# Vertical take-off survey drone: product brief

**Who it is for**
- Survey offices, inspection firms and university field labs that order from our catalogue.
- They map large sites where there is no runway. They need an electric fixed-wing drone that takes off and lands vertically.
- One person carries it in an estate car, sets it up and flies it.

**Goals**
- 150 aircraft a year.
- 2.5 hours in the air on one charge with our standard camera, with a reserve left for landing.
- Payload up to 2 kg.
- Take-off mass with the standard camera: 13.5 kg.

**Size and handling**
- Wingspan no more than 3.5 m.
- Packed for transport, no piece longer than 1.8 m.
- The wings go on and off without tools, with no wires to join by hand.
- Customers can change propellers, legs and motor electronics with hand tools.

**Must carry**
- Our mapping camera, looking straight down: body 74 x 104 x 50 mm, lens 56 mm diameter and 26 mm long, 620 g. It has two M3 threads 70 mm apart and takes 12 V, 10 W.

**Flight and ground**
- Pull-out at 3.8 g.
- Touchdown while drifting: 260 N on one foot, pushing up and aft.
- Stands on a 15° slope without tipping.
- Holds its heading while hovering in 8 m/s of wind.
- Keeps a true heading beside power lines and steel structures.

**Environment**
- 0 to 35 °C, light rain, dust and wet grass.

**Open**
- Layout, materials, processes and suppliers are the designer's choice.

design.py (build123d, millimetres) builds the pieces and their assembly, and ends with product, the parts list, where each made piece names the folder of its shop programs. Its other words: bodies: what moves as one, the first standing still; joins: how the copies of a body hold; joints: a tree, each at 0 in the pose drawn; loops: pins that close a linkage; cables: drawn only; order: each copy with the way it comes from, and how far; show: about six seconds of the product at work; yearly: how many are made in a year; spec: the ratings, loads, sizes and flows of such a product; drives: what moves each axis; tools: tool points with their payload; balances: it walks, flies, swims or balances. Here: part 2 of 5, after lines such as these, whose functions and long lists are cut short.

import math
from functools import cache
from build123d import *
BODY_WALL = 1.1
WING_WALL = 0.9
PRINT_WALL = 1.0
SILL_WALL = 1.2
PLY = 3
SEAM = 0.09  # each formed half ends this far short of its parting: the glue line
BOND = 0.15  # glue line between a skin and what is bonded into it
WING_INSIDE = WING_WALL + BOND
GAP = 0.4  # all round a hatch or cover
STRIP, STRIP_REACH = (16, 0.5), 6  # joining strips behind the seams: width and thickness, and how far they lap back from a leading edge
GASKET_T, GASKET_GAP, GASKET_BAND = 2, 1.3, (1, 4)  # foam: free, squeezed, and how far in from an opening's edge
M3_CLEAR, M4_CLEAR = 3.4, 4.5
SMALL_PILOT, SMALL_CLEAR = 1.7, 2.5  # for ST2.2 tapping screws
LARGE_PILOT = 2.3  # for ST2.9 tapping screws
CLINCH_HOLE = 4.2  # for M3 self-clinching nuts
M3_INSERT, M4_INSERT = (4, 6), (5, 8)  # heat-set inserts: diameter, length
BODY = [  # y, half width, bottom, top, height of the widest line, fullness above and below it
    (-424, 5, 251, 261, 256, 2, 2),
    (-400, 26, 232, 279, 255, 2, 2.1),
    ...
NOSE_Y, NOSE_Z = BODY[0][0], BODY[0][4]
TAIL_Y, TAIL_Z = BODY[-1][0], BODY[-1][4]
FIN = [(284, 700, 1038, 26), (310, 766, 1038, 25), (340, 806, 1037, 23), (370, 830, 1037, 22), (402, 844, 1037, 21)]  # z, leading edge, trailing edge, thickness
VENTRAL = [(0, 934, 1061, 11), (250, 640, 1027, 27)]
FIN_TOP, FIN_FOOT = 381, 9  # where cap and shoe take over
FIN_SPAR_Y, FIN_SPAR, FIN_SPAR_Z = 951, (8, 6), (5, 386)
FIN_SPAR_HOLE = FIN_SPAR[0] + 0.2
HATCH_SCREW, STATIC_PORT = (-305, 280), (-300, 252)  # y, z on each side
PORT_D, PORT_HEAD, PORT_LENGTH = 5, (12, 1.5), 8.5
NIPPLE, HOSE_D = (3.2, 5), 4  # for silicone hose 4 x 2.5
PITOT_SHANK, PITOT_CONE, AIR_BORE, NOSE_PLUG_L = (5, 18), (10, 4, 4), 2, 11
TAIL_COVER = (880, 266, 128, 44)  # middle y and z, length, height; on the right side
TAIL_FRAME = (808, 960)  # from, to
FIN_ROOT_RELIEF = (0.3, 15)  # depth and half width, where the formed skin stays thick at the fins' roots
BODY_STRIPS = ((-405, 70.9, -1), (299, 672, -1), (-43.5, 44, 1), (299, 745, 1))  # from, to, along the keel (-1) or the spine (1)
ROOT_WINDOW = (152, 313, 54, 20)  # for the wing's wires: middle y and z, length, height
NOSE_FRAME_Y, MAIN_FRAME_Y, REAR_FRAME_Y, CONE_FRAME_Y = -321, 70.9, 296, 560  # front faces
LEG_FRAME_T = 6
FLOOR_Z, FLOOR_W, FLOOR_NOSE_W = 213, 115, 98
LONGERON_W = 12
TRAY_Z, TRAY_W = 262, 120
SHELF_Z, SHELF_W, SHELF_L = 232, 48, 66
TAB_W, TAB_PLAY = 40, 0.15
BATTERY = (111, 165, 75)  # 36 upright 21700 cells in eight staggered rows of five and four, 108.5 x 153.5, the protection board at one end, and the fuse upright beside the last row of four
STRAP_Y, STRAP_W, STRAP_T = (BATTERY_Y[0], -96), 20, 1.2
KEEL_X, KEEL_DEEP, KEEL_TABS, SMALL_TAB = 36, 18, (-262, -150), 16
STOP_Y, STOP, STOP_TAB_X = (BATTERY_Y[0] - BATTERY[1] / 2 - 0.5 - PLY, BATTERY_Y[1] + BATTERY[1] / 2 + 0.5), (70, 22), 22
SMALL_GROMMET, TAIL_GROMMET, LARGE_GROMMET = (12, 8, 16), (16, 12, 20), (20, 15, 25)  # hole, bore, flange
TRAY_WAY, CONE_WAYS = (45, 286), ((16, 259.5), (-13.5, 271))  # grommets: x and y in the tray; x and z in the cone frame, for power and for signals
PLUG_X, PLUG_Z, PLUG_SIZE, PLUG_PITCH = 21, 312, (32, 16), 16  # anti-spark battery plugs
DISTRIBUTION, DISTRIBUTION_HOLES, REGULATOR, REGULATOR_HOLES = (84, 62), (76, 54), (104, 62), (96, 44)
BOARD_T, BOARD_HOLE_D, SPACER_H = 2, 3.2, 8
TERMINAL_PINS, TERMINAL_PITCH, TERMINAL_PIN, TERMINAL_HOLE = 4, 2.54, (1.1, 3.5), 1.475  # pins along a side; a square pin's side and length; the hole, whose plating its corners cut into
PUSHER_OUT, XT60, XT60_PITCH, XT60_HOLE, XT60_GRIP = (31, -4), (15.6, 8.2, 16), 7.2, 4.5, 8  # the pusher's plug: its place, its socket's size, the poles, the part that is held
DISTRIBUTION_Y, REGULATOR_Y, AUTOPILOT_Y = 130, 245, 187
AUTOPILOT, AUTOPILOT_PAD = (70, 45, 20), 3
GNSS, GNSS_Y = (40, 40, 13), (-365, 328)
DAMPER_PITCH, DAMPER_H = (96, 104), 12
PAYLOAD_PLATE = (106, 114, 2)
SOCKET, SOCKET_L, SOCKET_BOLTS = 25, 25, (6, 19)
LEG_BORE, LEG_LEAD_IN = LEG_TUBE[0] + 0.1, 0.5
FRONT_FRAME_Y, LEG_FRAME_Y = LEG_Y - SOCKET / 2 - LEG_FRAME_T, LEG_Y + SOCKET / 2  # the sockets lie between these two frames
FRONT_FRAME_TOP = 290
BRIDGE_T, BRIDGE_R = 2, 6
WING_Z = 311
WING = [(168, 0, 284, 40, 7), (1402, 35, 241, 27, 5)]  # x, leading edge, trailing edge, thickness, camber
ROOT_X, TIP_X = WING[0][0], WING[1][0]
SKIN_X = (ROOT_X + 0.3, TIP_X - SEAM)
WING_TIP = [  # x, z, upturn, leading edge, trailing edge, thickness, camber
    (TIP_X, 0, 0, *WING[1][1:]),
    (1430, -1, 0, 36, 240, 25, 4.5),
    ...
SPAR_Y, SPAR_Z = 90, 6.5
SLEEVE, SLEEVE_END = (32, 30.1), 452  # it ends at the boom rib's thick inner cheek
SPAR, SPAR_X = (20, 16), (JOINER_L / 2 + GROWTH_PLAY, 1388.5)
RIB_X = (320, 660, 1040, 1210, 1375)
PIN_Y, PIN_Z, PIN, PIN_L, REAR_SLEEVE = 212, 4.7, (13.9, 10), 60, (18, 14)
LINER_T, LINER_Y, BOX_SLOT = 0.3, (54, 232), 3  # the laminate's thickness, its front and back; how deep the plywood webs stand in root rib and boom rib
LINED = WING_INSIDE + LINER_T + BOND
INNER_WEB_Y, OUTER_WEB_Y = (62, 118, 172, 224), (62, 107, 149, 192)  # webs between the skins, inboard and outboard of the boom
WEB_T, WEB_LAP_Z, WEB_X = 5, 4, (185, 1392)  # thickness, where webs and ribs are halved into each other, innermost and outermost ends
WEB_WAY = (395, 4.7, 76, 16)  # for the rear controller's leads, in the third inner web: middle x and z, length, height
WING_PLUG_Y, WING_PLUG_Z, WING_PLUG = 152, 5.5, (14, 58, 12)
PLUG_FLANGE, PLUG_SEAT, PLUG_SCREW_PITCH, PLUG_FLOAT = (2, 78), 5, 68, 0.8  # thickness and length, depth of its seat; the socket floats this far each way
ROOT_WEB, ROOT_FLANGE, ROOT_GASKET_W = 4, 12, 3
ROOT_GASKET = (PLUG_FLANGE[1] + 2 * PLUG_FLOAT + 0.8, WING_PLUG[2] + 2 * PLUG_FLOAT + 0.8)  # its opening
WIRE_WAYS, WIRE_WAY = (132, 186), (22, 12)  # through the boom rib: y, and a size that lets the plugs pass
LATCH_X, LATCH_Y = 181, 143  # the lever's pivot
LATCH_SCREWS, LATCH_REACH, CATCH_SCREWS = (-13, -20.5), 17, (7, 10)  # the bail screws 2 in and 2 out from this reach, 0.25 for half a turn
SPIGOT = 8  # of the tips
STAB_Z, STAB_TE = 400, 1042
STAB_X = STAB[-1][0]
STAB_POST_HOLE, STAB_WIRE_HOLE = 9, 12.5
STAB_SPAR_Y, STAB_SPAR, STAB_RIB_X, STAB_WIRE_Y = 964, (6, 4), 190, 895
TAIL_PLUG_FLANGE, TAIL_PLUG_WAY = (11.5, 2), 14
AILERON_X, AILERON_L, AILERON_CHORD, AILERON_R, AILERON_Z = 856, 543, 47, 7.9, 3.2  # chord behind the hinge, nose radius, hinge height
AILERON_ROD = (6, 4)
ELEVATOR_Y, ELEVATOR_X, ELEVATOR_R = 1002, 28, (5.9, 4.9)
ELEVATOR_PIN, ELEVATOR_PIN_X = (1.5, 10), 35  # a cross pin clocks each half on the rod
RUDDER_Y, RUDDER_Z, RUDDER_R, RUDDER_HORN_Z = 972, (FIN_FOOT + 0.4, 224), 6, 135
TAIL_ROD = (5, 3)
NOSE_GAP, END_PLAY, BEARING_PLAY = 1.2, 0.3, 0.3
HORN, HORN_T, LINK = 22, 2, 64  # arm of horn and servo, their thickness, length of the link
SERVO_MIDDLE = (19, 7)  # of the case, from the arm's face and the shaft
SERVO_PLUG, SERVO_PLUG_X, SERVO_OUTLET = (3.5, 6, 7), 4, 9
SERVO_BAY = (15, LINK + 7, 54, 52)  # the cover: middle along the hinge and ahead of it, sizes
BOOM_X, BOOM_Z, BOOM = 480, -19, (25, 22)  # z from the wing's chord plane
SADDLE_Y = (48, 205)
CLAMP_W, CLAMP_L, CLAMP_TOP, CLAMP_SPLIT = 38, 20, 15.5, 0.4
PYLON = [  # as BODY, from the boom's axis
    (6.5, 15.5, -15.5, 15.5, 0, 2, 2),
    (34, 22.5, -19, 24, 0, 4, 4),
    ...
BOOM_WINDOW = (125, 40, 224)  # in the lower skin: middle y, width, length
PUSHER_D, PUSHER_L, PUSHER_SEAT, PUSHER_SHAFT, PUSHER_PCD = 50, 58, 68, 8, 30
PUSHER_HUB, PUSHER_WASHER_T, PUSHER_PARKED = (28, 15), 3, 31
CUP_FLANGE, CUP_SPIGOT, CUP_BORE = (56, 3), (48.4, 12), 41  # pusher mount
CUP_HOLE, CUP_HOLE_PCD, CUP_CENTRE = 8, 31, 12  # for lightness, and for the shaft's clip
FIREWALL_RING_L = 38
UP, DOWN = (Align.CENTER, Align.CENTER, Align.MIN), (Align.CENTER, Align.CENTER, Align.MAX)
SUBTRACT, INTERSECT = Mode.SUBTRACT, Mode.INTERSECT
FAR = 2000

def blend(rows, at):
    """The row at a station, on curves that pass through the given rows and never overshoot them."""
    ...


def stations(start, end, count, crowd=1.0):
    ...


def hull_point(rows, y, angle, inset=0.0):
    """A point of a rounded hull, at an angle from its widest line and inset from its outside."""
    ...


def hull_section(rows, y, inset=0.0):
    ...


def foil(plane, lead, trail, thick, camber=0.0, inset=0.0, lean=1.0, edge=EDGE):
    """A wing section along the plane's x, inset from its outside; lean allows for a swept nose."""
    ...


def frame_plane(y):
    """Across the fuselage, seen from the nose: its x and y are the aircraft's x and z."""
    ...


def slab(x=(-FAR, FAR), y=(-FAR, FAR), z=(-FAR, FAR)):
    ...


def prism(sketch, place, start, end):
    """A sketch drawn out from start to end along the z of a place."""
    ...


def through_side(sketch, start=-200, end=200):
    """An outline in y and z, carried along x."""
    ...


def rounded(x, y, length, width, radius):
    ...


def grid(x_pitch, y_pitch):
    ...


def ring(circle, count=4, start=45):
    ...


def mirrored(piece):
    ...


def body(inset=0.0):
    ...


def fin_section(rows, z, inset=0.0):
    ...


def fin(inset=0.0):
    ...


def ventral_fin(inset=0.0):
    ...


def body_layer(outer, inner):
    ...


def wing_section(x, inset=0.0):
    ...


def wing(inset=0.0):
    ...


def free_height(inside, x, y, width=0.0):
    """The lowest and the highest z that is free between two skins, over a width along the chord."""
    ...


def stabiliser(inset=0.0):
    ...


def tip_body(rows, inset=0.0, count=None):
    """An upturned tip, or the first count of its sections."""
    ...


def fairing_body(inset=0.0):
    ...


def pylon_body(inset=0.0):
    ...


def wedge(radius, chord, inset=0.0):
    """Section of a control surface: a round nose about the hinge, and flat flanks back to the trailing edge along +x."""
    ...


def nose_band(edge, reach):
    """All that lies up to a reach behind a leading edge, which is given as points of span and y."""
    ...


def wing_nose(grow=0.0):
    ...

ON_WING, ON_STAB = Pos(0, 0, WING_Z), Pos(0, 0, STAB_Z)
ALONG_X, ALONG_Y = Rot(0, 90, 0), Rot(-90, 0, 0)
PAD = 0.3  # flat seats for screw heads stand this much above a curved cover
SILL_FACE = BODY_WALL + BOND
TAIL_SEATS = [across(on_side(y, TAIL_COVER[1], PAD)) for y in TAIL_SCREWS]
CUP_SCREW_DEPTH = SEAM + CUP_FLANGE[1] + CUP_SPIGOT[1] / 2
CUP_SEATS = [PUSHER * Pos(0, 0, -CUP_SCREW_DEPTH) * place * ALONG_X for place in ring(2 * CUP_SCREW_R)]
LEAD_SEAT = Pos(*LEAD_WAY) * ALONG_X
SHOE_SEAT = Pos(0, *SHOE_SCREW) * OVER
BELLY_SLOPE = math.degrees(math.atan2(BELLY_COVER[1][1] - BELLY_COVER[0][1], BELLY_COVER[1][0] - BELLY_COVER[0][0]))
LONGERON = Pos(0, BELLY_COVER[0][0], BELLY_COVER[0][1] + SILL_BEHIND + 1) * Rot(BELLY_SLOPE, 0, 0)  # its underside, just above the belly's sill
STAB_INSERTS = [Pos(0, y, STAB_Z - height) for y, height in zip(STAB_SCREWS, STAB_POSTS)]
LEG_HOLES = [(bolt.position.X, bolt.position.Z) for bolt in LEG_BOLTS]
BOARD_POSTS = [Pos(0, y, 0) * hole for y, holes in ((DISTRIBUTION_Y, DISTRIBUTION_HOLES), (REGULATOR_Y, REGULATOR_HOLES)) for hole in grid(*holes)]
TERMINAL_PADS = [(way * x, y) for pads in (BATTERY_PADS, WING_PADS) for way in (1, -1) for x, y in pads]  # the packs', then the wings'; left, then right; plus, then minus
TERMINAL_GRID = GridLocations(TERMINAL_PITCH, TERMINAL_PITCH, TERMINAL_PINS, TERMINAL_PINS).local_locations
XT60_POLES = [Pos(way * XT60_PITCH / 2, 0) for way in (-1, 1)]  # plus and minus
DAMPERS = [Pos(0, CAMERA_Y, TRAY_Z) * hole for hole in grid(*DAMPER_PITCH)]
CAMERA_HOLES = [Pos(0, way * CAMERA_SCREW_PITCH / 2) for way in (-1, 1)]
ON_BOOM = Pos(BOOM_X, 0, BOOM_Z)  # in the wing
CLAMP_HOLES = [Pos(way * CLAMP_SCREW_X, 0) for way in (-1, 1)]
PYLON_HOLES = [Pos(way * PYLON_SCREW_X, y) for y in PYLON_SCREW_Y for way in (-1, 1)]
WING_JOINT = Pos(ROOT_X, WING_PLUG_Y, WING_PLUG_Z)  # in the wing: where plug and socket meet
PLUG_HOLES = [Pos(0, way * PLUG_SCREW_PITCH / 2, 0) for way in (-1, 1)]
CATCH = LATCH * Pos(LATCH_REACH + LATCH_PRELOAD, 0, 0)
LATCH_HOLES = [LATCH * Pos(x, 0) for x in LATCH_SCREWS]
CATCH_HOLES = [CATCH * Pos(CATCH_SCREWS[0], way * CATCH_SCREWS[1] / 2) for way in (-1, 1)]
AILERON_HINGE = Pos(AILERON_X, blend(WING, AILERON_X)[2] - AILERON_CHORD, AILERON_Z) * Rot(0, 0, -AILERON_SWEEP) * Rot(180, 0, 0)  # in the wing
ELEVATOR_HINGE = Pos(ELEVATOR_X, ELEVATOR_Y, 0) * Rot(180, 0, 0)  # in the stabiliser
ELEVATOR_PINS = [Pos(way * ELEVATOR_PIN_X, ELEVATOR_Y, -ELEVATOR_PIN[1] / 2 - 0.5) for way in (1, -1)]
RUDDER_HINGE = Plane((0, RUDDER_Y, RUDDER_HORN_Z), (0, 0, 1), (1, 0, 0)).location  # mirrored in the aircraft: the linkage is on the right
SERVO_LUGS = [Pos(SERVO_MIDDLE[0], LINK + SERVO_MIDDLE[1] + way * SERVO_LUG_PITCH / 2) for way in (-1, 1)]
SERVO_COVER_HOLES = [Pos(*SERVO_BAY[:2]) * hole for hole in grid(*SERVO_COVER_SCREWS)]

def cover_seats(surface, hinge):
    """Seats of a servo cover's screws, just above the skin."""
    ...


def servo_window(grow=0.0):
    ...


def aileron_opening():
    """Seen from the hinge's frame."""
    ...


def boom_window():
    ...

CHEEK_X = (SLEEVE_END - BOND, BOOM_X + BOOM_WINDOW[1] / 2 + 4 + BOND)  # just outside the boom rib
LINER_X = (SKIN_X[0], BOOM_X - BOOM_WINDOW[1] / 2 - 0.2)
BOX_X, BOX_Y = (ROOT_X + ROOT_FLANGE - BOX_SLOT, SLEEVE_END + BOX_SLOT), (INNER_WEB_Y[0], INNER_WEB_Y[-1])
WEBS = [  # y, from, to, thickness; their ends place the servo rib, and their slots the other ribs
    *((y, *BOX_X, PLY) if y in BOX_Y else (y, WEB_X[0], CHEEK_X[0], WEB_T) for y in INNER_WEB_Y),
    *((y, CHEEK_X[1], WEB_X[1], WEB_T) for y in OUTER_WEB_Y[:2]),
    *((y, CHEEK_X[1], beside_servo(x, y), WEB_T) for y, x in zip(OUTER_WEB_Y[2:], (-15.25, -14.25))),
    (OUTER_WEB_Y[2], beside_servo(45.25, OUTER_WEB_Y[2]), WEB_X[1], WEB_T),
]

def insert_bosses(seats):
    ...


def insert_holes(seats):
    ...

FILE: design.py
def make_tail_frame():
    start, end = TAIL_FRAME
    with BuildPart() as frame:  # ties both halves together between the fins
        add(body_layer(SILL_FACE, SILL_FACE + SILL_WALL))
        add(slab(y=TAIL_FRAME), mode=INTERSECT)
        add(through_side(rounded(*TAIL_COVER[:2], TAIL_COVER[2] - 26, TAIL_COVER[3] - 5, 6)), mode=SUBTRACT)
        with BuildSketch(Plane.XY.offset(TAIL_Z)):  # servo leads go up and down here
            add(rounded(0, (start + end) / 2, 33, end - start - 22, 5))
        extrude(amount=50, both=True, mode=SUBTRACT)
        add(body_layer(0, SILL_FACE + FIN_ROOT_RELIEF[0]) & slab(x=(-FIN_ROOT_RELIEF[1], FIN_ROOT_RELIEF[1])), mode=SUBTRACT)
        with BuildPart():  # a bulkhead and a post take the fin spar's moment into the cone
            with Locations((0, FIN_SPAR_Y, TAIL_Z)):
                Cylinder(FIN_SPAR_HOLE / 2 + 1.5, 100)
                Box(100, 1.6, 100)
            with Locations(*[Pos(way * 16, FIN_SPAR_Y, TAIL_COVER[1]) * ALONG_Y for way in (-1, 1)]):
                Cylinder(8.5, 4, mode=SUBTRACT)
            add(body(SILL_FACE + SILL_WALL / 2), mode=INTERSECT)
        add(insert_bosses(TAIL_SEATS))
        add(insert_holes(TAIL_SEATS), mode=SUBTRACT)
        with Locations((0, FIN_SPAR_Y, TAIL_Z)):
            Cylinder(FIN_SPAR_HOLE / 2, 100, mode=SUBTRACT)
    return frame.part


def make_firewall_ring():
    start, seat = TAIL_Y - FIREWALL_RING_L, TAIL_Y - CUP_SPIGOT[1] - 2
    hole, _, flange = TAIL_GROMMET
    with BuildPart() as doubler:  # ties both halves together, centres the pusher mount and takes its screws
        add(body(SILL_FACE) & slab(y=(start, TAIL_Y + SEAM)))
        add(body(SILL_FACE + SILL_WALL) & slab(y=(start - 1, seat)), mode=SUBTRACT)
        with Locations(Pos(0, TAIL_Y + SEAM, TAIL_Z) * ALONG_Y):
            Cylinder(CUP_SPIGOT[0] / 2 + 0.1, 2 * (TAIL_Y - seat + 1), mode=SUBTRACT)
        with Locations(*CUP_SEATS):
            Cylinder(M3_CLEAR / 2, 12, mode=SUBTRACT)
        with BuildPart():  # a flat panel for the grommet
            with Locations(LEAD_SEAT * Pos(0, 0, -PLY)):
                Cylinder(flange / 2 + 2, 10, align=UP)
            add(body(SILL_FACE + SILL_WALL / 2), mode=INTERSECT)
        with Locations(LEAD_SEAT):
            Cylinder(flange / 2 + 0.3, 10, align=UP, mode=SUBTRACT)
            Cylinder(hole / 2, 10, mode=SUBTRACT)
    return doubler.part


def make_body_strip(number):
    start, end, way = BODY_STRIPS[number - 1]
    with BuildPart() as strip:  # half of its width is bonded behind each half's edge
        add(body(SILL_FACE) & slab(x=(-STRIP[0] / 2, STRIP[0] / 2), y=(start + BOND, end - BOND), z=sorted((NOSE_Z, way * FAR))))
        add(body(SILL_FACE + STRIP[1]), mode=SUBTRACT)
    return strip.part


def fin_strip(blade, rows, heights):
    edge = [blend(rows, z)[:2] for z in stations(*heights, 5)]
    lean = math.hypot(1, (edge[-1][1] - edge[0][1]) / (heights[1] - heights[0]))
    with BuildPart() as strip:  # behind a fin's leading edge
        add(prism(nose_band(edge, STRIP_REACH * lean), Plane((0, 0, 0), (0, 0, 1), (-1, 0, 0)).location, -20, 20))
        add(blade(SILL_FACE), mode=INTERSECT)
        add(blade(SILL_FACE + STRIP[1]), mode=SUBTRACT)
    return strip.part


def make_fin_cap():
    with BuildPart() as cap:  # the stabiliser's seat
        add(fin() & slab(z=(FIN_TOP + SEAM, STAB_Z - 2)))
        extrude(Face(fin_section(FIN, FIN_TOP + 1, SILL_FACE)), SPIGOT + 1, dir=(0, 0, -1))
        add(ON_STAB * stabiliser(-0.1), mode=SUBTRACT)
        add(slab(y=(ELEVATOR_Y + 10, FAR), z=(0, FIN_TOP + SEAM)), mode=SUBTRACT)
        with BuildSketch(Plane.XY.offset(FIN_TOP)):  # a wide way for the elevator's plug, and pockets for lightness
            with Locations((0, STAB_WIRE_Y)):
                Circle(TAIL_PLUG_WAY / 2)
            with Locations((0, 923)):
                SlotOverall(38, 14, rotation=90)
            with Locations((0, 858)):
                SlotOverall(16, 9, rotation=90)
        extrude(amount=30, both=True, mode=SUBTRACT)
        for seat in STAB_INSERTS:  # flat seats across the whole width, for the stabiliser's pads
            with Locations(seat):
                Box(40, STAB_POST_HOLE, 5, align=UP, mode=SUBTRACT)
        with Locations(*STAB_INSERTS):
            Cylinder(M4_INSERT[0] / 2, 50, mode=SUBTRACT)
        with Locations((0, FIN_SPAR_Y, FIN_SPAR_Z[1])):
            Cylinder(FIN_SPAR_HOLE / 2, 30, align=DOWN, mode=SUBTRACT)
    return cap.part


def make_fin_shoe():
    with BuildPart() as shoe:  # the third foot and the rudder's lower bearing; one screw holds it, so that both can be changed
        add(ventral_fin() & slab(y=(0, RUDDER_Y + 10), z=(0, FIN_FOOT - SEAM)))
        add(Solid.extrude(Face(fin_section(VENTRAL, FIN_FOOT - 1, SILL_FACE)), (0, 0, SPIGOT + 1)) & slab(y=(0, FIN_SPAR_Y - FIN_SPAR_HOLE / 2 - 0.5)))
        with Locations((0, FIN_SPAR_Y, FIN_SPAR_Z[0] - 1.5)):
            Cylinder(FIN_SPAR_HOLE / 2, 30, align=UP, mode=SUBTRACT)
        with Locations((0, RUDDER_Y, 2.5)):
            Cylinder((TAIL_ROD[0] + BEARING_PLAY) / 2, 30, align=UP, mode=SUBTRACT)
        with Locations(SHOE_SEAT):
            Cylinder(3, 10, align=UP, mode=SUBTRACT)
            Cylinder(M3_CLEAR / 2, 20, mode=SUBTRACT)
    return shoe.part


def plug_pocket(way, play):
    """Room for the wing's plug (way 1) or its socket (-1), with a shoulder for its flange and pilot holes."""
    x, y, z = WING_PLUG
    with BuildPart() as pocket:
        with Locations(WING_JOINT):
            Box(2 * x + 2, y + 2 * play, z + 2 * play)
            Box(2 * PLUG_SEAT, PLUG_FLANGE[1] + 2 * play, z + 2 * play)
        with Locations(*[WING_JOINT * hole * Rot(0, 90 * way, 0) for hole in PLUG_HOLES]):
            Cylinder(SMALL_PILOT / 2, x + 1, align=UP)
    return pocket.part


def make_root_fairing_left():
    x, _, z = WING_PLUG
    with BuildPart() as room:
        add(fairing_body(PRINT_WALL) & slab(x=(0, ROOT_X - 2.5)))
        add(ON_WING.inverse() * body(-BOND - PRINT_WALL), mode=SUBTRACT)
        with Locations(Pos(ROOT_X, SPAR_Y, SPAR_Z) * ALONG_X):  # what stands in the hollow
            Box(60, 3, 300, mode=SUBTRACT)
            Cylinder(SLEEVE[0] / 2 + 4.5, 24, mode=SUBTRACT)
        with Locations(Pos(ROOT_X, PIN_Y, PIN_Z) * ALONG_X):
            Box(60, 3, 300, mode=SUBTRACT)
            Cylinder(REAR_SLEEVE[0] / 2 + 3, 24, mode=SUBTRACT)
        with Locations(WING_JOINT):
            Box(2 * x, PLUG_FLANGE[1] + 5, z + 5, mode=SUBTRACT)
        with Locations(CATCH * Pos(CATCH_SCREWS[0] + 3, 0, 0)):
            Box(28, 20, 22, mode=SUBTRACT)
    with BuildPart() as fairing:
        add(fairing_body())
        add(ON_WING.inverse() * body(-BOND), mode=SUBTRACT)
        add(room.part, mode=SUBTRACT)
        with Locations(CATCH * Pos(6, 0, 0)):  # a flat seat for the catch plate
            Box(15, 20, 2, align=DOWN)
            Box(24, 20, 3, align=UP, mode=SUBTRACT)
        with Locations(*CATCH_HOLES):
            Cylinder(LARGE_PILOT / 2, 20, mode=SUBTRACT)
        with Locations(Pos(ROOT_X, SPAR_Y, SPAR_Z) * ALONG_X):
            Cylinder(SLEEVE[0] / 2 + 0.1, 300, mode=SUBTRACT)
        with Locations(Pos(ROOT_X, PIN_Y, PIN_Z) * ALONG_X):
            Cylinder(REAR_SLEEVE[0] / 2 + 0.1, 300, mode=SUBTRACT)
        add(plug_pocket(-1, PLUG_FLOAT + 0.1), mode=SUBTRACT)
        add(through_side(rounded(ROOT_WINDOW[0], ROOT_WINDOW[1] - WING_Z, *ROOT_WINDOW[2:], 6), 0, 110), mode=SUBTRACT)
        with Locations(Pos(ROOT_X, 40, 3) * ALONG_X):  # lets the powder out of the front hollow
            Cylinder(7, 10, mode=SUBTRACT)
    return fairing.part


def make_root_fairing_right():
    return mirrored(make_root_fairing_left())


def make_nose_plug():
    with BuildPart() as plug:  # ties both halves together and carries the pitot nose
        add(body(SILL_FACE) & slab(y=(NOSE_Y + 3.5, NOSE_Y + NOSE_PLUG_L)))
        with Locations(Pos(0, NOSE_Y, NOSE_Z) * ALONG_Y):
            Cylinder(PITOT_SHANK[0] / 2 + 0.1, NOSE_PLUG_L, align=UP, mode=SUBTRACT)
    return plug.part


def nipple(d, length):
    """The inner end of an air port, from its bore to its shank."""
    r, shoulder = NIPPLE[0] / 2, NIPPLE[1] - length
    return (AIR_BORE / 2, -length), (r, -length), (r, shoulder), (d / 2, shoulder)


def make_pitot_nose():
    (d, length), (base, tip, height) = PITOT_SHANK, PITOT_CONE
    with BuildPart() as nose:  # closes the nose; its bore is the pitot port
        with BuildSketch(Plane.XZ):
            Polygon(*nipple(d, length), (d / 2, 0), (base / 2, 0), (base / 2, 0.5), (tip / 2, height), (AIR_BORE / 2, height), align=None)
        revolve(axis=Axis.Z)
    return nose.part


def make_static_port():
    with BuildPart() as port:
        with BuildSketch(Plane.XZ):
            Polygon(*nipple(PORT_D, PORT_LENGTH), (PORT_D / 2, 0), (PORT_HEAD[0] / 2, 0), (PORT_HEAD[0] / 2, 0.5), (PORT_HEAD[0] / 2 - 1, PORT_HEAD[1]), (AIR_BORE / 2, PORT_HEAD[1]), align=None)
        revolve(axis=Axis.Z)
    return port.part


# ---------------------------------------------------------------- plywood frames, drawn flat
def frame_outline(y, thickness=PLY, bond=BOND):
    """The fuselage's inside at a frame's narrower face; glue fills the wedge toward the other."""
    narrow = min((y, y + thickness), key=lambda at: blend(BODY, at)[1])
    return Face(frame_plane(narrow).to_local_coords(hull_section(BODY, narrow, BODY_WALL + bond)))


def tab_slot(z, width=TAB_W):
    with BuildSketch() as slot:
        with Locations((0, z + PLY / 2)):
            Rectangle(width + TAB_PLAY, PLY + TAB_PLAY)
    return slot.sketch


def strip_notch(y, angle=-90):
    """Room for the joining strip at the keel or the spine of a frame."""
    middle, side = hull_point(BODY, y, angle, SILL_FACE + STRIP[1] + 0.3), STRIP[0] / 2 + 0.3
    sag = side**2 / blend(BODY, y)[1] / 2
    with BuildSketch() as notch:
        way = angle / 90
        Polygon((-side, middle.Z + 5 * way), (-side, middle.Z - sag * way), (0, middle.Z), (side, middle.Z - sag * way), (side, middle.Z + 5 * way), align=None)
    return notch.sketch


def longeron_edge(y):
    """Where the longeron's underside meets the skin, in the longeron's own place."""
    along = (y - LONGERON.position.Y) / math.cos(math.radians(BELLY_SLOPE))
    return max(hit.X for hit, _ in body(SILL_FACE).find_intersection_points(Axis((LONGERON * Pos(0, along)).position, (1, 0, 0)))), along


def longeron_notches(y):
    x, along = longeron_edge(y + PLY / 2)
    with BuildSketch() as notches:
        with Locations(*[(way * (x + 5), (LONGERON * Pos(0, along, PLY / 2)).position.Z) for way in (-1, 1)]):
            Rectangle(2 * (LONGERON_W + 5 + 0.3), PLY + 0.5)
    return notches.sketch


def make_nose_frame():
    with BuildPart() as frame:
        with BuildSketch():
            add(frame_outline(NOSE_FRAME_Y, bond=BOND / 3))
            with Locations((0, STATIC_PORT[1] - 8 + 100)):
                Rectangle(200, 200, mode=SUBTRACT)
            add(tab_slot(FLOOR_Z), mode=SUBTRACT)
            add(tab_slot(SHELF_Z), mode=SUBTRACT)
            add(rounded(0, FLOOR_Z - 10, 30, 10, 4.5), mode=SUBTRACT)
            add(strip_notch(NOSE_FRAME_Y), mode=SUBTRACT)
        extrude(amount=PLY)
    return frame.part


def leg_frame_outline(y, bond=BOND):
    with BuildSketch() as outline:
        add(frame_outline(y, LEG_FRAME_T, bond))
        add(rounded(0, FLOOR_Z + 41.5, FLOOR_W + 4, 83, 1.5), mode=SUBTRACT)
        add(rounded(0, 182, 60, 38, 16), mode=SUBTRACT)
        for way in (-1, 1):
            add(rounded(way * 77, 252, 18, 54, 8.5), mode=SUBTRACT)
        with Locations(*LEG_HOLES):
            Circle(M3_CLEAR / 2, mode=SUBTRACT)
        add(strip_notch(y + LEG_FRAME_T), mode=SUBTRACT)
    return outline.sketch


def make_front_leg_frame():
    with BuildPart() as frame:  # with the leg frame it takes a push along the fuselage on a foot as two forces in their own planes
        with BuildSketch():
            add(leg_frame_outline(FRONT_FRAME_Y, BOND / 2))
            with Locations((0, FRONT_FRAME_TOP + 50)):
                Rectangle(300, 100, mode=SUBTRACT)
        extrude(amount=LEG_FRAME_T)
    return frame.part


def make_leg_frame():
    with BuildPart() as frame:
        with BuildSketch():
            add(leg_frame_outline(LEG_FRAME_Y))
            with Locations(*[(way * PLUG_X, PLUG_Z) for way in (-1, 1)]):
                Rectangle(PLUG_SIZE[0] + TAB_PLAY, PLUG_SIZE[1] + TAB_PLAY, mode=SUBTRACT)
        extrude(amount=LEG_FRAME_T)
    return frame.part


def make_main_frame():
    with BuildPart() as frame:
        with BuildSketch():
            add(frame_outline(MAIN_FRAME_Y))
            with Locations((0, WING_Z + 15 + 50)):
                Rectangle(200, 100, mode=SUBTRACT)
            add(tab_slot(FLOOR_Z), mode=SUBTRACT)
            add(tab_slot(TRAY_Z), mode=SUBTRACT)
            add(rounded(0, 288, 124, 30, 12), mode=SUBTRACT)
            add(rounded(0, 239, 150, 30, 12), mode=SUBTRACT)
            add(rounded(0, 187, 84, 34, 16), mode=SUBTRACT)
            add(longeron_notches(MAIN_FRAME_Y), mode=SUBTRACT)
            with Locations(*LEG_HOLES[::2]):  # a long driver reaches the legs' lower bolts from the belly's opening
                Circle(4.5, mode=SUBTRACT)
        extrude(amount=PLY)
    return frame.part


def make_rear_frame():
    with BuildPart() as frame:
        with BuildSketch():
            add(frame_outline(REAR_FRAME_Y))
            add(tab_slot(TRAY_Z), mode=SUBTRACT)
            add(rounded(0, 291, 88, 38, 18), mode=SUBTRACT)
            add(rounded(0, 242, 106, 24, 11), mode=SUBTRACT)
            add(rounded(0, 209, 56, 26, 12), mode=SUBTRACT)
            add(longeron_notches(REAR_FRAME_Y), mode=SUBTRACT)
        extrude(amount=PLY)
    return frame.part


def make_cone_frame():
    with BuildPart() as frame:
        with BuildSketch():
            add(frame_outline(CONE_FRAME_Y))
            with Locations(*CONE_WAYS):
                Circle(LARGE_GROMMET[0] / 2, mode=SUBTRACT)
            with Locations((-8, 233)):
                Circle(15, mode=SUBTRACT)
            with Locations((14, 291)):
                Circle(11, mode=SUBTRACT)
            for angle in (-90, 90):
                add(strip_notch(CONE_FRAME_Y + PLY, angle), mode=SUBTRACT)
        extrude(amount=PLY)
    return frame.part


def make_longeron():
    edge = [longeron_edge(y) for y in stations(MAIN_FRAME_Y + 0.4, REAR_FRAME_Y + PLY, 6)]
    with BuildPart() as longeron:  # carries the tail's bending past the belly's opening
        with BuildSketch():
            with BuildLine():
                outer = Spline(*edge)
                inner = Spline(*[(x - LONGERON_W, y) for x, y in edge])
                Line(outer @ 0, inner @ 0)
                Line(outer @ 1, inner @ 1)
            make_face()
        extrude(amount=PLY, dir=(0, 0, 1))
    return longeron.part


def make_battery_floor():
    start, end = NOSE_FRAME_Y + PLY, MAIN_FRAME_Y
    side = [(FLOOR_NOSE_W / 2, start), (FLOOR_W / 2, STOP_Y[0]), (FLOOR_W / 2, end)]
    with BuildPart() as floor:
        with BuildSketch():
            Polygon(*side, *[(-x, y) for x, y in side[::-1]], align=None)
            with Locations((0, (start + end) / 2)):
                Rectangle(TAB_W, end - start + 2 * PLY)
            with Locations(*[(way * FLOOR_W / 2, y) for y in STRAP_Y for way in (-1, 1)]):
                Rectangle(FLOOR_W - BATTERY[0], STRAP_W + 2, mode=SUBTRACT)
            for y, length in ((-253, 56), (-152, 76), (-2, 62)):
                add(rounded(0, y, 54, length, 14), mode=SUBTRACT)
            with Locations(*[(way * KEEL_X, y) for y in KEEL_TABS for way in (-1, 1)]):
                Rectangle(PLY + TAB_PLAY, SMALL_TAB + TAB_PLAY, mode=SUBTRACT)
            with Locations(*[(way * STOP_TAB_X, y + PLY / 2) for y in STOP_Y for way in (-1, 1)]):
                Rectangle(SMALL_TAB + TAB_PLAY, PLY + TAB_PLAY, mode=SUBTRACT)
        extrude(amount=PLY)
    return floor.part


def make_battery_keel():
    start = NOSE_FRAME_Y + PLY + 0.5
    with BuildPart() as keel:  # drawn with x aft, below the floor's underside
        with BuildSketch():
            Polygon((start, 0), (start, -6), (start + 40, -KEEL_DEEP), (FRONT_FRAME_Y - 22, -KEEL_DEEP), (FRONT_FRAME_Y, -8), (FRONT_FRAME_Y, 0), align=None)
            with Locations(*[(y, 0) for y in KEEL_TABS]):
                Rectangle(SMALL_TAB, 2 * PLY - 0.6)
            with Locations(*[(y, 0) for y in STRAP_Y]):
                Rectangle(STRAP_W + 2, 2 * STRAP_T + 2, mode=SUBTRACT)
        extrude(amount=PLY)
    return keel.part


def make_battery_stop():
    with BuildPart() as stop:  # drawn above the floor's top
        with BuildSketch() as outline:
            Rectangle(*STOP, align=(Align.CENTER, Align.MIN))
            fillet(outline.vertices().group_by(Axis.Y)[-1], 8)
            with Locations(*[(way * STOP_TAB_X, 0) for way in (-1, 1)]):
                Rectangle(SMALL_TAB, 2 * PLY)
        extrude(amount=PLY)
    return stop.part


def make_avionics_tray():
    start, end = MAIN_FRAME_Y + PLY, REAR_FRAME_Y
    shelf_end = GNSS_Y[1] + GNSS[1] / 2 + 2
    with BuildPart() as tray:
        with BuildSketch():
            with Locations((0, (start + end) / 2)):
                Rectangle(TRAY_W, end - start)
            with Locations((0, (start - PLY + shelf_end) / 2)):
                Rectangle(TAB_W, shelf_end - start + PLY)
            for y in (DISTRIBUTION_Y, REGULATOR_Y):
                add(rounded(0, y, 56, 40, 10), mode=SUBTRACT)
            with Locations(*[(place.position.X, place.position.Y) for place in BOARD_POSTS + DAMPERS]):
                Circle(M3_CLEAR / 2, mode=SUBTRACT)
            with Locations(*[(way * TRAY_WAY[0], TRAY_WAY[1]) for way in (-1, 1)]):
                Circle(SMALL_GROMMET[0] / 2, mode=SUBTRACT)
        extrude(amount=PLY)
    return tray.part


def make_nose_shelf():
    with BuildPart() as shelf:
        with BuildSketch() as outline:
            with Locations((0, NOSE_FRAME_Y - SHELF_L / 2)):
                Rectangle(SHELF_W, SHELF_L)
            fillet(outline.vertices().group_by(Axis.Y)[0], 14)
            with Locations((0, NOSE_FRAME_Y)):
                Rectangle(TAB_W, 2 * PLY)
        extrude(amount=PLY)
    return shelf.part


def make_payload_plate():
    with BuildPart() as plate:
        with BuildSketch():
            RectangleRounded(*PAYLOAD_PLATE[:2], 5)
            with Locations(*grid(*DAMPER_PITCH), *CAMERA_HOLES):
                Circle(M3_CLEAR / 2, mode=SUBTRACT)
            for way in (-1, 1):
                add(rounded(way * 26, 0, 34, 84, 10), mode=SUBTRACT)
        extrude(amount=PAYLOAD_PLATE[2])
    return plate.part

def make_autopilot_pad():
    with BuildPart() as pad:
        with BuildSketch():
            RectangleRounded(*AUTOPILOT[:2], 4)
            RectangleRounded(AUTOPILOT[0] - 20, AUTOPILOT[1] - 24, 4, mode=SUBTRACT)
        extrude(amount=AUTOPILOT_PAD)
    return pad.part


def bare_board(size, holes):
    with BuildPart() as board:
        with BuildSketch():
            Rectangle(*size)
            with Locations(*grid(*holes)):
                Circle(BOARD_HOLE_D / 2, mode=SUBTRACT)
        extrude(amount=BOARD_T)
    return board.part


def make_distribution_board():
    with BuildPart() as board:
        add(bare_board(DISTRIBUTION, DISTRIBUTION_HOLES))
        with Locations(*TERMINAL_PADS), Locations(*TERMINAL_GRID):
            Hole(TERMINAL_HOLE / 2)
        with Locations(PUSHER_OUT), Locations(*XT60_POLES):
            Hole(XT60_HOLE / 2)
    return board.part


def make_regulator_board():
    return bare_board(REGULATOR, REGULATOR_HOLES)


def make_leg_socket():
    with BuildPart() as socket:
        Box(SOCKET, SOCKET, SOCKET_L, align=UP)
        Cylinder(LEG_BORE / 2, SOCKET_L, align=UP, mode=SUBTRACT)
        chamfer(socket.edges().filter_by(GeomType.CIRCLE).sort_by(Axis.Z)[0], LEG_LEAD_IN)
        with Locations(*[Pos(0, 0, z) * ALONG_Y for z in SOCKET_BOLTS]):
            Cylinder(M3_CLEAR / 2, SOCKET, mode=SUBTRACT)
    return socket.part


def bridge(hole):
    (low_x, low_z), (high_x, high_z) = LEG_HOLES[:2]
    with BuildPart() as plate:  # one on the outer face of each leg frame: the legs' sideways moments cancel in them
        with BuildSketch():
            Polygon((-low_x, low_z), (low_x, low_z), (high_x, high_z), (-high_x, high_z), align=None)
            offset(amount=BRIDGE_R)
            add(rounded(0, (low_z + high_z) / 2, 84, 11, 5), mode=SUBTRACT)
            with Locations(*LEG_HOLES):
                Circle(hole / 2, mode=SUBTRACT)
        extrude(amount=BRIDGE_T)
    return plate.part


def make_leg_bridge():
    return bridge(M3_CLEAR)


def make_nut_bridge():
    return bridge(CLINCH_HOLE)


def make_pusher_mount():
    depth = CUP_FLANGE[1] + CUP_SPIGOT[1]
    with BuildPart() as cup:  # the firewall
        Cylinder(CUP_FLANGE[0] / 2, CUP_FLANGE[1], align=DOWN)
        Cylinder(CUP_SPIGOT[0] / 2, depth, align=DOWN)
        chamfer(cup.edges().filter_by(GeomType.CIRCLE).sort_by(Axis.Z)[0], 0.8)
        with Locations((0, 0, -CUP_FLANGE[1])):
            Cylinder(CUP_BORE / 2, depth, align=DOWN, mode=SUBTRACT)
        Hole(CUP_CENTRE / 2)
        with Locations(*ring(PUSHER_PCD)):
            Hole(M4_CLEAR / 2)
        with Locations(*ring(CUP_HOLE_PCD, start=0)):
            Hole(CUP_HOLE / 2)
        with Locations(*[Pos(0, 0, -CUP_SCREW_DEPTH) * place * ALONG_X for place in ring(CUP_SPIGOT[0])]):
            Cylinder(1.5, 12, mode=SUBTRACT)  # M3
    return cup.part


def make_pusher_washer():
    r, bore = PUSHER_HUB[0] / 2 - 1, PUSHER_SHAFT / 2 + 0.1
    with BuildPart() as washer:
        with BuildSketch(Plane.XZ):
            Polygon((bore, 0), (r, 0), (r, PUSHER_WASHER_T - 0.8), (r - 0.8, PUSHER_WASHER_T), (bore, PUSHER_WASHER_T), align=None)
        revolve(axis=Axis.Z)
    return washer.part


# ================================================================ servo bays and control surfaces
def servo_frame(hinge):
    """Walls round a servo, ledges for its lugs and posts for its cover; the skins cut it to height."""
    with BuildPart() as frame:
        with BuildSketch():
            add(servo_window(3))
            add(servo_window(-2), mode=SUBTRACT)
            with Locations(*SERVO_COVER_HOLES):
                Circle(3.4)
        extrude(amount=25, both=True)
        with BuildSketch():  # the walls are thin below their glue flange
            add(servo_window(4))
            add(servo_window(-0.6), mode=SUBTRACT)
        extrude(amount=4, both=True, mode=SUBTRACT)
        with Locations(*[lug * Pos(0, 0, -1) for lug in SERVO_LUGS]):
            Box(8, 7.4, 24, align=DOWN)
        with Locations((SERVO_MIDDLE[0], SERVO_BAY[1], -1)):
            for way in (-1, 1):
                with Locations((0, way * (SERVO_BAY[3] / 2 - 2.5))):
                    Box(8, 3, 24, align=DOWN)
        with Locations(*SERVO_LUGS, *SERVO_COVER_HOLES):
            Cylinder(SMALL_PILOT / 2, 60, mode=SUBTRACT)
        with Locations(Pos(SERVO_PLUG_X, SERVO_BAY[1] + SERVO_BAY[3] / 2, 0) * ALONG_Y):  # the lead's way out; its plug passes
            Cylinder(SERVO_OUTLET / 2, 12, mode=SUBTRACT)
    return hinge * frame.part


def servo_cover(surface, inside, hinge):
    with BuildPart() as cover:
        add(prism(servo_window(-GAP), hinge, 0, 30))
        add(surface, mode=INTERSECT)
        add(inside, mode=SUBTRACT)
        with Locations(*cover_seats(surface, hinge)):
            Cylinder(2.6, PAD + 0.6, align=DOWN)
            Cylinder(SMALL_CLEAR / 2, 8, mode=SUBTRACT)
        add(prism(rounded(-HORN_T / 2, LINK, HORN_T + 2, 24, 1.5), hinge, 0, 30), mode=SUBTRACT)
    return cover.part


def bearing_hole(hinge, rod, start, end):
    return hinge * Solid.make_cylinder((rod + BEARING_PLAY) / 2, end - start, Plane((start, 0, 0), z_dir=(1, 0, 0)))


def horn(hinge):
    """The horn of a printed surface."""
    with BuildPart() as lever:
        with BuildSketch(Plane.YZ):
            Polygon((-15, 0), (1, 0), (1, 7), (3.4, HORN - 0.8), (-3, HORN + 1.8), align=None)
            with Locations((0, HORN)):
                Circle(3.5)
                Circle(1.1, mode=SUBTRACT)
        extrude(amount=-HORN_T)
        with BuildSketch(Plane.YZ):  # thicker up to the stud's nut
            Polygon((-15, 0), (1, 0), (1, 7), (2.9, HORN - 3.5), (-5.7, HORN - 3.5), align=None)
        extrude(amount=1.6)
    return hinge * lever.part


def web(surface, hinge, y, start, end):
    """A strip of rigid foam between the skins, drawn in the hinge's x and z; it closes the opening of a control surface."""
    out = Plane(hinge).z_dir
    heights = [(x, sorted((hit - (hinge * Pos(x, y)).position).dot(out) for hit, _ in surface.find_intersection_points(Axis((hinge * Pos(x, y)).position, out)))) for x in stations(start, end, 3)]
    with BuildPart() as strip:
        with BuildSketch():
            Polygon(*[(x, h[0]) for x, h in heights], *[(x, h[-1]) for x, h in heights[::-1]], align=None)
        extrude(amount=PLY)
    return strip.part


AILERON_WEB_Y, ELEVATOR_WEB_Y = AILERON_R + NOSE_GAP + 0.3, ELEVATOR_R[0] + NOSE_GAP + 0.3


def make_aileron_skin():
    with BuildPart() as skin:
        extrude(wedge(AILERON_R, AILERON_CHORD), AILERON_L - SEAM, dir=(0, 0, 1))
        extrude(wedge(AILERON_R, AILERON_CHORD, WING_WALL), AILERON_L, dir=(0, 0, 1), mode=SUBTRACT)
        add(slab(y=(SEAM, FAR), z=(SEAM, FAR)), mode=INTERSECT)
    return skin.part


def make_aileron_rib():
    with BuildPart() as rib:
        with BuildSketch():
            add(wedge(AILERON_R, AILERON_CHORD, WING_INSIDE))
            Circle(AILERON_ROD[0] / 2 + 0.05, mode=SUBTRACT)
            with Locations((AILERON_CHORD + 10, 0)):
                Rectangle(40, 20, mode=SUBTRACT)
        extrude(amount=PLY)
    return rib.part


def make_aileron_strip():
    r = AILERON_R - WING_INSIDE
    with BuildPart() as strip:  # behind the nose's seam, from rib to rib
        with BuildSketch():
            Circle(r)
            Circle(r - STRIP[1], mode=SUBTRACT)
            Rectangle(2 * r, 2 * r, align=(Align.MIN, Align.CENTER), mode=SUBTRACT)
            Rectangle(r, 2 * r, mode=SUBTRACT)
        extrude(amount=AILERON_L / 2 - 2 * PLY - 1)
    return strip.part


def make_aileron_horn():
    with BuildPart() as lever:
        with BuildSketch():
            Circle(AILERON_R - 1)
            Polygon((-26, -0.5), (0, -AILERON_R + 1), (4, 5), (3.5, HORN), (-3, HORN + 1.8), (-13, 6.5), (-26, 4.5), align=None)
            with Locations((0, HORN)):
                Circle(3.5)
                Circle(1.1, mode=SUBTRACT)
            Circle(AILERON_ROD[0] / 2 + 0.05, mode=SUBTRACT)
        extrude(amount=HORN_T)
    return lever.part


def control_surface(planes, radii, chords, rod, root=6):
    """A hollow surface between two sections; the rod passes through its solid ends and middle, and is bonded at the root."""
    axis = planes[1].origin - planes[0].origin
    section = lambda k, inset=0.0: planes[k] * wedge(radii[k], chords[k], inset).face()
    bore = Plane(planes[0].origin, z_dir=axis)
    with BuildPart() as room:
        loft([section(0, PRINT_WALL - 0.1), section(1, PRINT_WALL - 0.1)], ruled=True)
        for at, length in ((0, 2 * root), (axis.length / 2, 12), (axis.length, 12)):
            with Locations(bore.offset(at).location):
                Cylinder(max(radii) + 1, length, mode=SUBTRACT)
    with BuildPart() as surface:
        loft([section(0), section(1)], ruled=True)
        add(room.part, mode=SUBTRACT)
        add(Solid.make_cylinder(rod / 2 + 0.1, axis.length, bore), mode=SUBTRACT)
    return surface.part


def elevator_half():
    planes = [Plane((x, ELEVATOR_Y, 0), (0, 1, 0), (1, 0, 0)) for x in (ELEVATOR_X - HORN_T, STAB_X - END_PLAY)]
    with BuildPart() as half:
        add(control_surface(planes, ELEVATOR_R, [STAB_TE - ELEVATOR_Y] * 2, TAIL_ROD[0], 16))
        with Locations(ELEVATOR_PINS[0] * Pos(0, 0, ELEVATOR_PIN[1])):
            Cylinder(ELEVATOR_PIN[0] / 2 + 0.05, 2 * ELEVATOR_PIN[1], align=DOWN, mode=SUBTRACT)
    return half.part


def make_elevator_left():
    with BuildPart() as elevator:
        add(elevator_half())
        add(horn(ELEVATOR_HINGE) & slab(z=(-FAR, -ELEVATOR_R[0] + 2.5)))
    return elevator.part


def make_elevator_right():
    return mirrored(elevator_half())


def make_rudder():
    planes = [Plane((0, RUDDER_Y, z), (0, 1, 0), (0, 0, 1)) for z in RUDDER_Z]
    with BuildPart() as rudder:
        add(control_surface(planes, [RUDDER_R] * 2, [blend(VENTRAL, z)[2] - RUDDER_Y for z in RUDDER_Z], TAIL_ROD[0]))
        add(horn(RUDDER_HINGE) & slab(x=(RUDDER_R - 1.2, FAR)))
        with BuildSketch(Plane.YZ):  # the heel stays clear of the ground and of the shoe
            Polygon((RUDDER_Y + 11, 0), (TAIL_Y + 20, 0), (TAIL_Y + 20, RUDDER_Z[0] + 6), (RUDDER_Y + 11, RUDDER_Z[0]), align=None)
        extrude(amount=20, both=True, mode=SUBTRACT)
        mirror(about=Plane.YZ, mode=Mode.REPLACE)
    return rudder.part


def make_rudder_post():
    front, top = RUDDER_Y - RUDDER_R - NOSE_GAP, RUDDER_Z[1] + END_PLAY
    with BuildPart() as post:  # servo bay, rudder post and upper bearing in one
        add(servo_frame(RUDDER_HINGE))
        add(slab(x=(-20, 20), y=(front - 4, front - 0.3), z=(FIN_FOOT + 1, top + 9)))
        add(slab(x=(-20, 20), y=(front - 4, RUDDER_Y + 6), z=(top, top + 9)))
        add(slab(x=(-20, 20), y=(FIN_SPAR_Y + FIN_SPAR_HOLE / 2 + 0.2, front - 0.3), z=(FIN_FOOT - SEAM, FIN_FOOT + 13)))  # takes the shoe's screw
        for z in (RUDDER_HORN_Z - 13, RUDDER_HORN_Z + 41):
            add(slab(x=(-20, 20), y=(RUDDER_Y - SERVO_BAY[1] + SERVO_BAY[3] / 2, front - 1), z=(z, z + 2)))
        add(ventral_fin(SILL_FACE), mode=INTERSECT)
        with Locations((0, FIN_SPAR_Y, 0)):
            Cylinder(FIN_SPAR_HOLE / 2, top, align=UP, mode=SUBTRACT)
        with Locations(SHOE_SEAT):
            Cylinder(LARGE_PILOT / 2, 15, align=DOWN, mode=SUBTRACT)
        add(bearing_hole(RUDDER_HINGE, TAIL_ROD[0], 0, top + 7.5 - RUDDER_HORN_Z), mode=SUBTRACT)
        mirror(about=Plane.YZ, mode=Mode.REPLACE)
    return post.part


def make_rudder_servo_cover():
    return mirrored(servo_cover(ventral_fin(), ventral_fin(SILL_FACE), RUDDER_HINGE))


# ================================================================ wing
@cache
def wing_shell():
    with BuildPart() as shell:
        add(wing())
        add(wing(WING_WALL), mode=SUBTRACT)
        add(slab(x=SKIN_X), mode=INTERSECT)
        add(prism(aileron_opening(), AILERON_HINGE, -40, 40), mode=SUBTRACT)
    return shell.part


def make_upper_skin_left():
    with BuildPart() as skin:
        add(wing_shell() & slab(z=(SEAM, FAR)))
        with Locations(*[hole * Rot(0, 0, 60) for hole in LATCH_HOLES]):
            Cylinder(M3_CLEAR / 2, 8, mode=SUBTRACT)
    return skin.part


def make_lower_skin_left():
    with BuildPart() as skin:
        add(wing_shell() & slab(z=(-FAR, -SEAM)))
        add(prism(boom_window(), Location(), -40, 0), mode=SUBTRACT)
        add(prism(servo_window(), AILERON_HINGE, 0, 40), mode=SUBTRACT)
    return skin.part


def make_upper_skin_right():
    return mirrored(make_upper_skin_left())


def make_lower_skin_right():
    return mirrored(make_lower_skin_left())


def make_wing_strip_left():
    with BuildPart() as strip:  # behind the leading edge's seam
        add(wing_nose())
        add(wing(WING_INSIDE), mode=INTERSECT)
        add(wing(WING_INSIDE + STRIP[1]), mode=SUBTRACT)
    return strip.part


def make_wing_strip_right():
    return mirrored(make_wing_strip_left())


def wing_liner(way):
    with BuildPart() as liner:  # inside the upper skin (way 1) or the lower (-1)
        add(slab(x=LINER_X, y=LINER_Y, z=sorted((WEB_LAP_Z, way * 40))))
        add(wing(WING_INSIDE), mode=INTERSECT)
        add(wing(WING_INSIDE + LINER_T), mode=SUBTRACT)
        with Locations(*LATCH_HOLES):
            Cylinder(M3_CLEAR / 2, 8, mode=SUBTRACT)
    return liner.part


def box_room():
    """What the torque box takes from a rib: a rebate for each liner, and a slot for each plywood web."""
    with BuildPart() as room:
        add(slab(x=(ROOT_X - 1, LINER_X[1] + 0.4), y=(LINER_Y[0] - 0.5, LINER_Y[1] + 0.5), z=(-40, 40)))
        add(wing(LINED), mode=SUBTRACT)
        for y in BOX_Y:
            add(slab(x=(BOX_X[0] - BOND, BOX_X[1] + BOND), y=(y - PLY / 2 - BOND, y + PLY / 2 + BOND), z=(-40, 40)))
    return room.part


def make_root_rib_left():
    x, _, z = WING_PLUG
    with BuildPart() as rib:
        add(slab(x=(ROOT_X, ROOT_X + ROOT_FLANGE), y=(-FAR, WING[0][2] - 6)))
        add(wing(LINED + PRINT_WALL) & slab(x=(ROOT_X + ROOT_WEB, ROOT_X + 20)), mode=SUBTRACT)
        with Locations(*[(ROOT_X + ROOT_FLANGE / 2, y, 0) for y in BOX_Y]):  # posts for the plywood webs
            Box(ROOT_FLANGE, PLY + 5, 60)
        with Locations(Pos(ROOT_X, SPAR_Y, SPAR_Z) * ALONG_X):
            Cylinder(SLEEVE[0] / 2 + 4.5, 16, align=UP)
        with Locations(Pos(ROOT_X, PIN_Y, PIN_Z) * ALONG_X):
            Cylinder(PIN[0] / 2 + 2.2, PIN_L / 2 + 2, align=UP)
        with Locations((ROOT_X + x / 2, WING_PLUG_Y, WING_PLUG_Z)):
            Box(x, PLUG_FLANGE[1] + 3.4, z + 3.4)
        add(slab(x=(ROOT_X, LATCH_X - LATCH_SCREWS[1] + 6), y=(LATCH_Y - 5.5, LATCH_Y + 5.5), z=(WING_PLUG_Z + z / 2 + 3, 40)))
        add(wing(WING_INSIDE), mode=INTERSECT)
        add(box_room(), mode=SUBTRACT)
        with Locations(*LATCH_HOLES):
            Cylinder(LARGE_PILOT / 2, 30, mode=SUBTRACT)
        with Locations(Pos(ROOT_X, SPAR_Y, SPAR_Z) * ALONG_X):
            Cylinder(SLEEVE[0] / 2 + 0.1, 60, mode=SUBTRACT)  # the sleeve slides here
        with Locations(Pos(ROOT_X, PIN_Y, PIN_Z) * ALONG_X):
            Cylinder(PIN[0] / 2 + BOND, PIN_L, mode=SUBTRACT)
        add(plug_pocket(1, 0.15), mode=SUBTRACT)
        add(through_side(rounded(WING_PLUG_Y, WING_PLUG_Z, *(size + 2 * ROOT_GASKET_W + 1 for size in ROOT_GASKET), 3.5), 0, ROOT_X + GASKET_GAP), mode=SUBTRACT)
    return rib.part


def make_root_gasket():
    with BuildPart() as gasket:  # keeps rain from the plug
        with BuildSketch():
            RectangleRounded(*(size + 2 * ROOT_GASKET_W for size in ROOT_GASKET), 3)
            Rectangle(*ROOT_GASKET, mode=SUBTRACT)
        extrude(amount=GASKET_T)
    return gasket.part


def make_root_rib_right():
    return mirrored(make_root_rib_left())


def make_boom_rib_left():
    half, seat = BOOM_WINDOW[1] / 2, BOOM_Z + CLAMP_TOP
    with BuildPart() as rib:  # two cheeks, and a beam over each saddle
        for cheek in ((SLEEVE_END, BOOM_X - half), (BOOM_X + half, CHEEK_X[1] - BOND)):
            add(slab(x=cheek, y=(0, 260), z=(-30, 30)))
        with Locations(*[(BOOM_X, y, seat) for y in SADDLE_Y]):
            Box(2 * half + 2, CLAMP_L - 6, 40, align=UP)
        add(wing(WING_INSIDE), mode=INTERSECT)
        add(box_room(), mode=SUBTRACT)
        with Locations(*[(BOOM_X, y, seat + 3) for y in SADDLE_Y]):
            Box(21, CLAMP_L, 8, align=UP, mode=SUBTRACT)
        with Locations(Pos(SPAR_X[0], SPAR_Y, SPAR_Z) * ALONG_X):  # this spigot joins the sleeve to the outer spar
            Cylinder(SLEEVE[1] / 2 - 0.1, SLEEVE_END - SPAR_X[0] + 1, align=UP)
            Cylinder(SPAR[0] / 2 + 0.1, BOOM_X, align=UP, mode=SUBTRACT)
        with Locations(*[Pos(BOOM_X, y, seat) * hole for y in SADDLE_Y for hole in CLAMP_HOLES]):
            Cylinder(M3_INSERT[0] / 2, M3_INSERT[1] + 3, align=UP, mode=SUBTRACT)
        for y in WIRE_WAYS:
            add(through_side(rounded(y, 4.5, *WIRE_WAY, 4), BOOM_X - 30, BOOM_X + 30), mode=SUBTRACT)
        add(wing_nose(0.3), mode=SUBTRACT)
    return rib.part


def make_boom_rib_right():
    return mirrored(make_boom_rib_left())


def make_servo_rib_left():
    with BuildPart() as rib:  # servo bay and the aileron's inner bearing
        add(servo_frame(AILERON_HINGE))
        add(AILERON_HINGE * slab(x=(-14, -HORN_T - 2), y=(-32, SERVO_BAY[1] - SERVO_BAY[3] / 2), z=(-30, 30)))
        add(slab(x=(AILERON_X + 22, AILERON_X + 26), y=(OUTER_WEB_Y[1] + WEB_T / 2 + BOND, OUTER_WEB_Y[1] + 9), z=(-30, 30)))  # stops on the web ahead
        add(wing(WING_INSIDE), mode=INTERSECT)
        add(AILERON_HINGE * slab(x=(-12.5, -HORN_T - 3.5), y=(8, SERVO_BAY[1] - SERVO_BAY[3] / 2 - 4), z=(-30, 30)), mode=SUBTRACT)
        with Locations(AILERON_HINGE * Pos(-HORN_T - END_PLAY, 0, 0) * ALONG_X):
            Cylinder(5, 4, align=DOWN)
        add(bearing_hole(AILERON_HINGE, AILERON_ROD[0], -12.5, 0), mode=SUBTRACT)
    return rib.part


def make_servo_rib_right():
    return mirrored(make_servo_rib_left())


def make_aileron_servo_cover_left():
    return servo_cover(wing(), wing(WING_INSIDE), AILERON_HINGE)


def make_aileron_servo_cover_right():
    return mirrored(make_aileron_servo_cover_left())


def make_wing_rib(number):
    x = RIB_X[number - 1]
    _, lead, trail, thick, camber = blend(WING, x + PLY)
    hole = SLEEVE[0] if x < SLEEVE_END else SPAR[0]
    end = trail - (AILERON_CHORD + AILERON_WEB_Y + PLY + 0.15 if x > AILERON_X else 16)
    webs = {y: thickness for y, start, stop, thickness in WEBS if start < x < stop}
    edges = sorted(webs)
    bays = [(lead + 10, edges[0]), *zip(edges[1:], edges[2:])]
    with BuildPart() as rib:  # drawn flat, x aft
        with BuildSketch():
            add(Face(foil(Plane.XY, lead, trail, thick, camber, WING_INSIDE)))
            if x < BOOM_X:  # rebates for the liners
                with BuildSketch(mode=SUBTRACT):
                    with Locations((sum(LINER_Y) / 2, 0)):
                        Rectangle(LINER_Y[1] - LINER_Y[0] + 1, 60)
                    add(Face(foil(Plane.XY, lead, trail, thick, camber, LINED)), mode=SUBTRACT)
            with Locations((end + 50, 0), (lead + STRIP_REACH + 0.3 - 50, 0)):
                Rectangle(100, 60, mode=SUBTRACT)
            with Locations((SPAR_Y, SPAR_Z)):
                Circle(hole / 2 + 0.08, mode=SUBTRACT)
            for y, thickness in webs.items():
                with Locations((y, WEB_LAP_Z + 20)):
                    Rectangle(thickness + TAB_PLAY, 40, mode=SUBTRACT)
            for front, back in bays:
                width = back - front - WEB_T - 10
                low, high = free_height(wing(WING_INSIDE), x + PLY, (front + back) / 2, width)
                if min(width, high - low - 9) > 7:
                    add(rounded((front + back) / 2, (low + high) / 2, width, high - low - 9, 3.5), mode=SUBTRACT)
        extrude(amount=PLY)
    return rib.part


def halved_web(inside, y, start, end, thickness, ribs, lap):
    """A web between two skins, with a slot from below for each rib that it crosses; drawn flat, x outboard."""
    heights = [(x, free_height(inside, x, y, thickness)) for x in stations(start, end, 7)]
    with BuildSketch() as outline:
        Polygon(*[(x, low) for x, (low, _) in heights], *[(x, high) for x, (_, high) in heights[::-1]], align=None)
        with Locations(*[(x + PLY / 2, lap - 20) for x in ribs if start < x < end]):
            Rectangle(PLY + TAB_PLAY, 40, mode=SUBTRACT)
    return outline.sketch


def make_wing_web(number):
    """Plywood for the torque box's two walls; the others are rigid PET foam, 150 kg/m3, which grows with heat much as the skins do.
    They leave no panel wider than 52 mm where the wing is loaded most: it buckles at 2.4 times its 3.8 g pull-out."""
    y, start, end, thickness = WEBS[number - 1]
    with BuildPart() as strip:
        with BuildSketch():
            add(halved_web(wing(LINED if end < BOOM_X else WING_INSIDE), y, start, end, thickness, RIB_X, WEB_LAP_Z))
            if (y, end) == (INNER_WEB_Y[2], CHEEK_X[0]):
                add(rounded(*WEB_WAY, 7), mode=SUBTRACT)
        extrude(amount=thickness)
    return strip.part


def make_aileron_web():
    return web(wing(WING_INSIDE), AILERON_HINGE, AILERON_WEB_Y, -HORN_T - 1.8, AILERON_L + 1)


def tip_spigot(section, x, until):
    """A tip's tongue, which is bonded between the skins ahead of the control surface."""
    return Solid.extrude(Face(section), (-SPIGOT - 1, 0, 0)).moved(Pos(1, 0, 0)) & slab(x=(x - SPIGOT, x + 1), y=(0, until))


def make_wing_tip_left():
    until = blend(WING, TIP_X)[2] - AILERON_CHORD - AILERON_WEB_Y - PLY - 2
    with BuildPart() as tip:
        add(tip_body(WING_TIP))
        add(tip_spigot(wing_section(TIP_X, WING_INSIDE + 0.1), TIP_X, until))
        add(tip_body(WING_TIP, PRINT_WALL + 0.3, 7) & slab(x=(TIP_X + 1.5, FAR)) - AILERON_HINGE * slab(x=(0, AILERON_L + 14), y=(-7, 7)), mode=SUBTRACT)
        add(tip_spigot(wing_section(TIP_X, WING_INSIDE + 1.3), TIP_X, until - 1.5).moved(Pos(1, 0, 0)), mode=SUBTRACT)
        add(tip_spigot(wing_section(TIP_X, WING_INSIDE + 1.3), TIP_X, until - 1.5).moved(Pos(-1, 0, 0)), mode=SUBTRACT)
        with Locations(AILERON_HINGE * Pos(AILERON_L + END_PLAY, 0, 0) * ALONG_X):
            Cylinder(5, 5, align=UP)
        add(bearing_hole(AILERON_HINGE, AILERON_ROD[0], AILERON_L, AILERON_L + 11.5), mode=SUBTRACT)
    return tip.part


def make_wing_tip_right():
    return mirrored(make_wing_tip_left())


# ---------------------------------------------------------------- pylons and boom fittings
@cache
def pylon_shell():
    start, end = PYLON[0][0], PYLON[-1][0]
    room = (pylon_body(PRINT_WALL + 0.1) & slab(y=(start + 4, end - 4))) - slab(y=(PYLON[4][0] + 2, FAR), z=(11, FAR))  # the crown is solid under the trailing edge
    with BuildPart() as shell:
        add(pylon_body())
        add(room, mode=SUBTRACT)
        with Locations(ALONG_Y):
            Cylinder(BOOM[0] / 2 + 0.25, 2 * end + 2, mode=SUBTRACT)
    return shell.part


def pylon_posts():
    with BuildPart() as posts:
        with Locations(*PYLON_HOLES):
            Cylinder(3.9, 80)
        add(pylon_body(0.5), mode=INTERSECT)
    return posts.part


def make_pylon_left():
    with BuildPart() as pylon:  # bonded under the wing
        add(pylon_shell() & slab(z=(0, -BOOM_Z - 1)))
        add(pylon_posts() & slab(z=(0, 10)))
        add(pylon_body(0.5) & slab(y=(PYLON[0][0] + 1, SADDLE_Y[0] - CLAMP_L / 2 - 0.2), z=(0, -BOOM_Z - 1)))
        add(pylon_body(0.5) & slab(y=(SADDLE_Y[0] + CLAMP_L / 2 + 0.2, SADDLE_Y[0] + CLAMP_L / 2 + 3), z=(0, 8)))  # the front saddle between this and the solid nose places it
        for way in (-1, 1):  # glue flanges beside the wing's window
            add(pylon_body(0.5) & slab(x=sorted((way * (CLAMP_W / 2 + 0.8), way * CLAMP_W)), y=(PYLON[1][0] - 6, PYLON[4][0] + 6), z=(0, -BOOM_Z - 1)))
        with Locations(*PYLON_HOLES):
            Cylinder(SMALL_PILOT / 2, 22, mode=SUBTRACT)
        with Locations(ALONG_Y):
            Cylinder(BOOM[0] / 2 + 0.25, 2 * (SADDLE_Y[0] + CLAMP_L), mode=SUBTRACT)
        add(ON_BOOM.inverse() * wing(-BOND), mode=SUBTRACT)
    return pylon.part


def make_pylon_right():
    return mirrored(make_pylon_left())
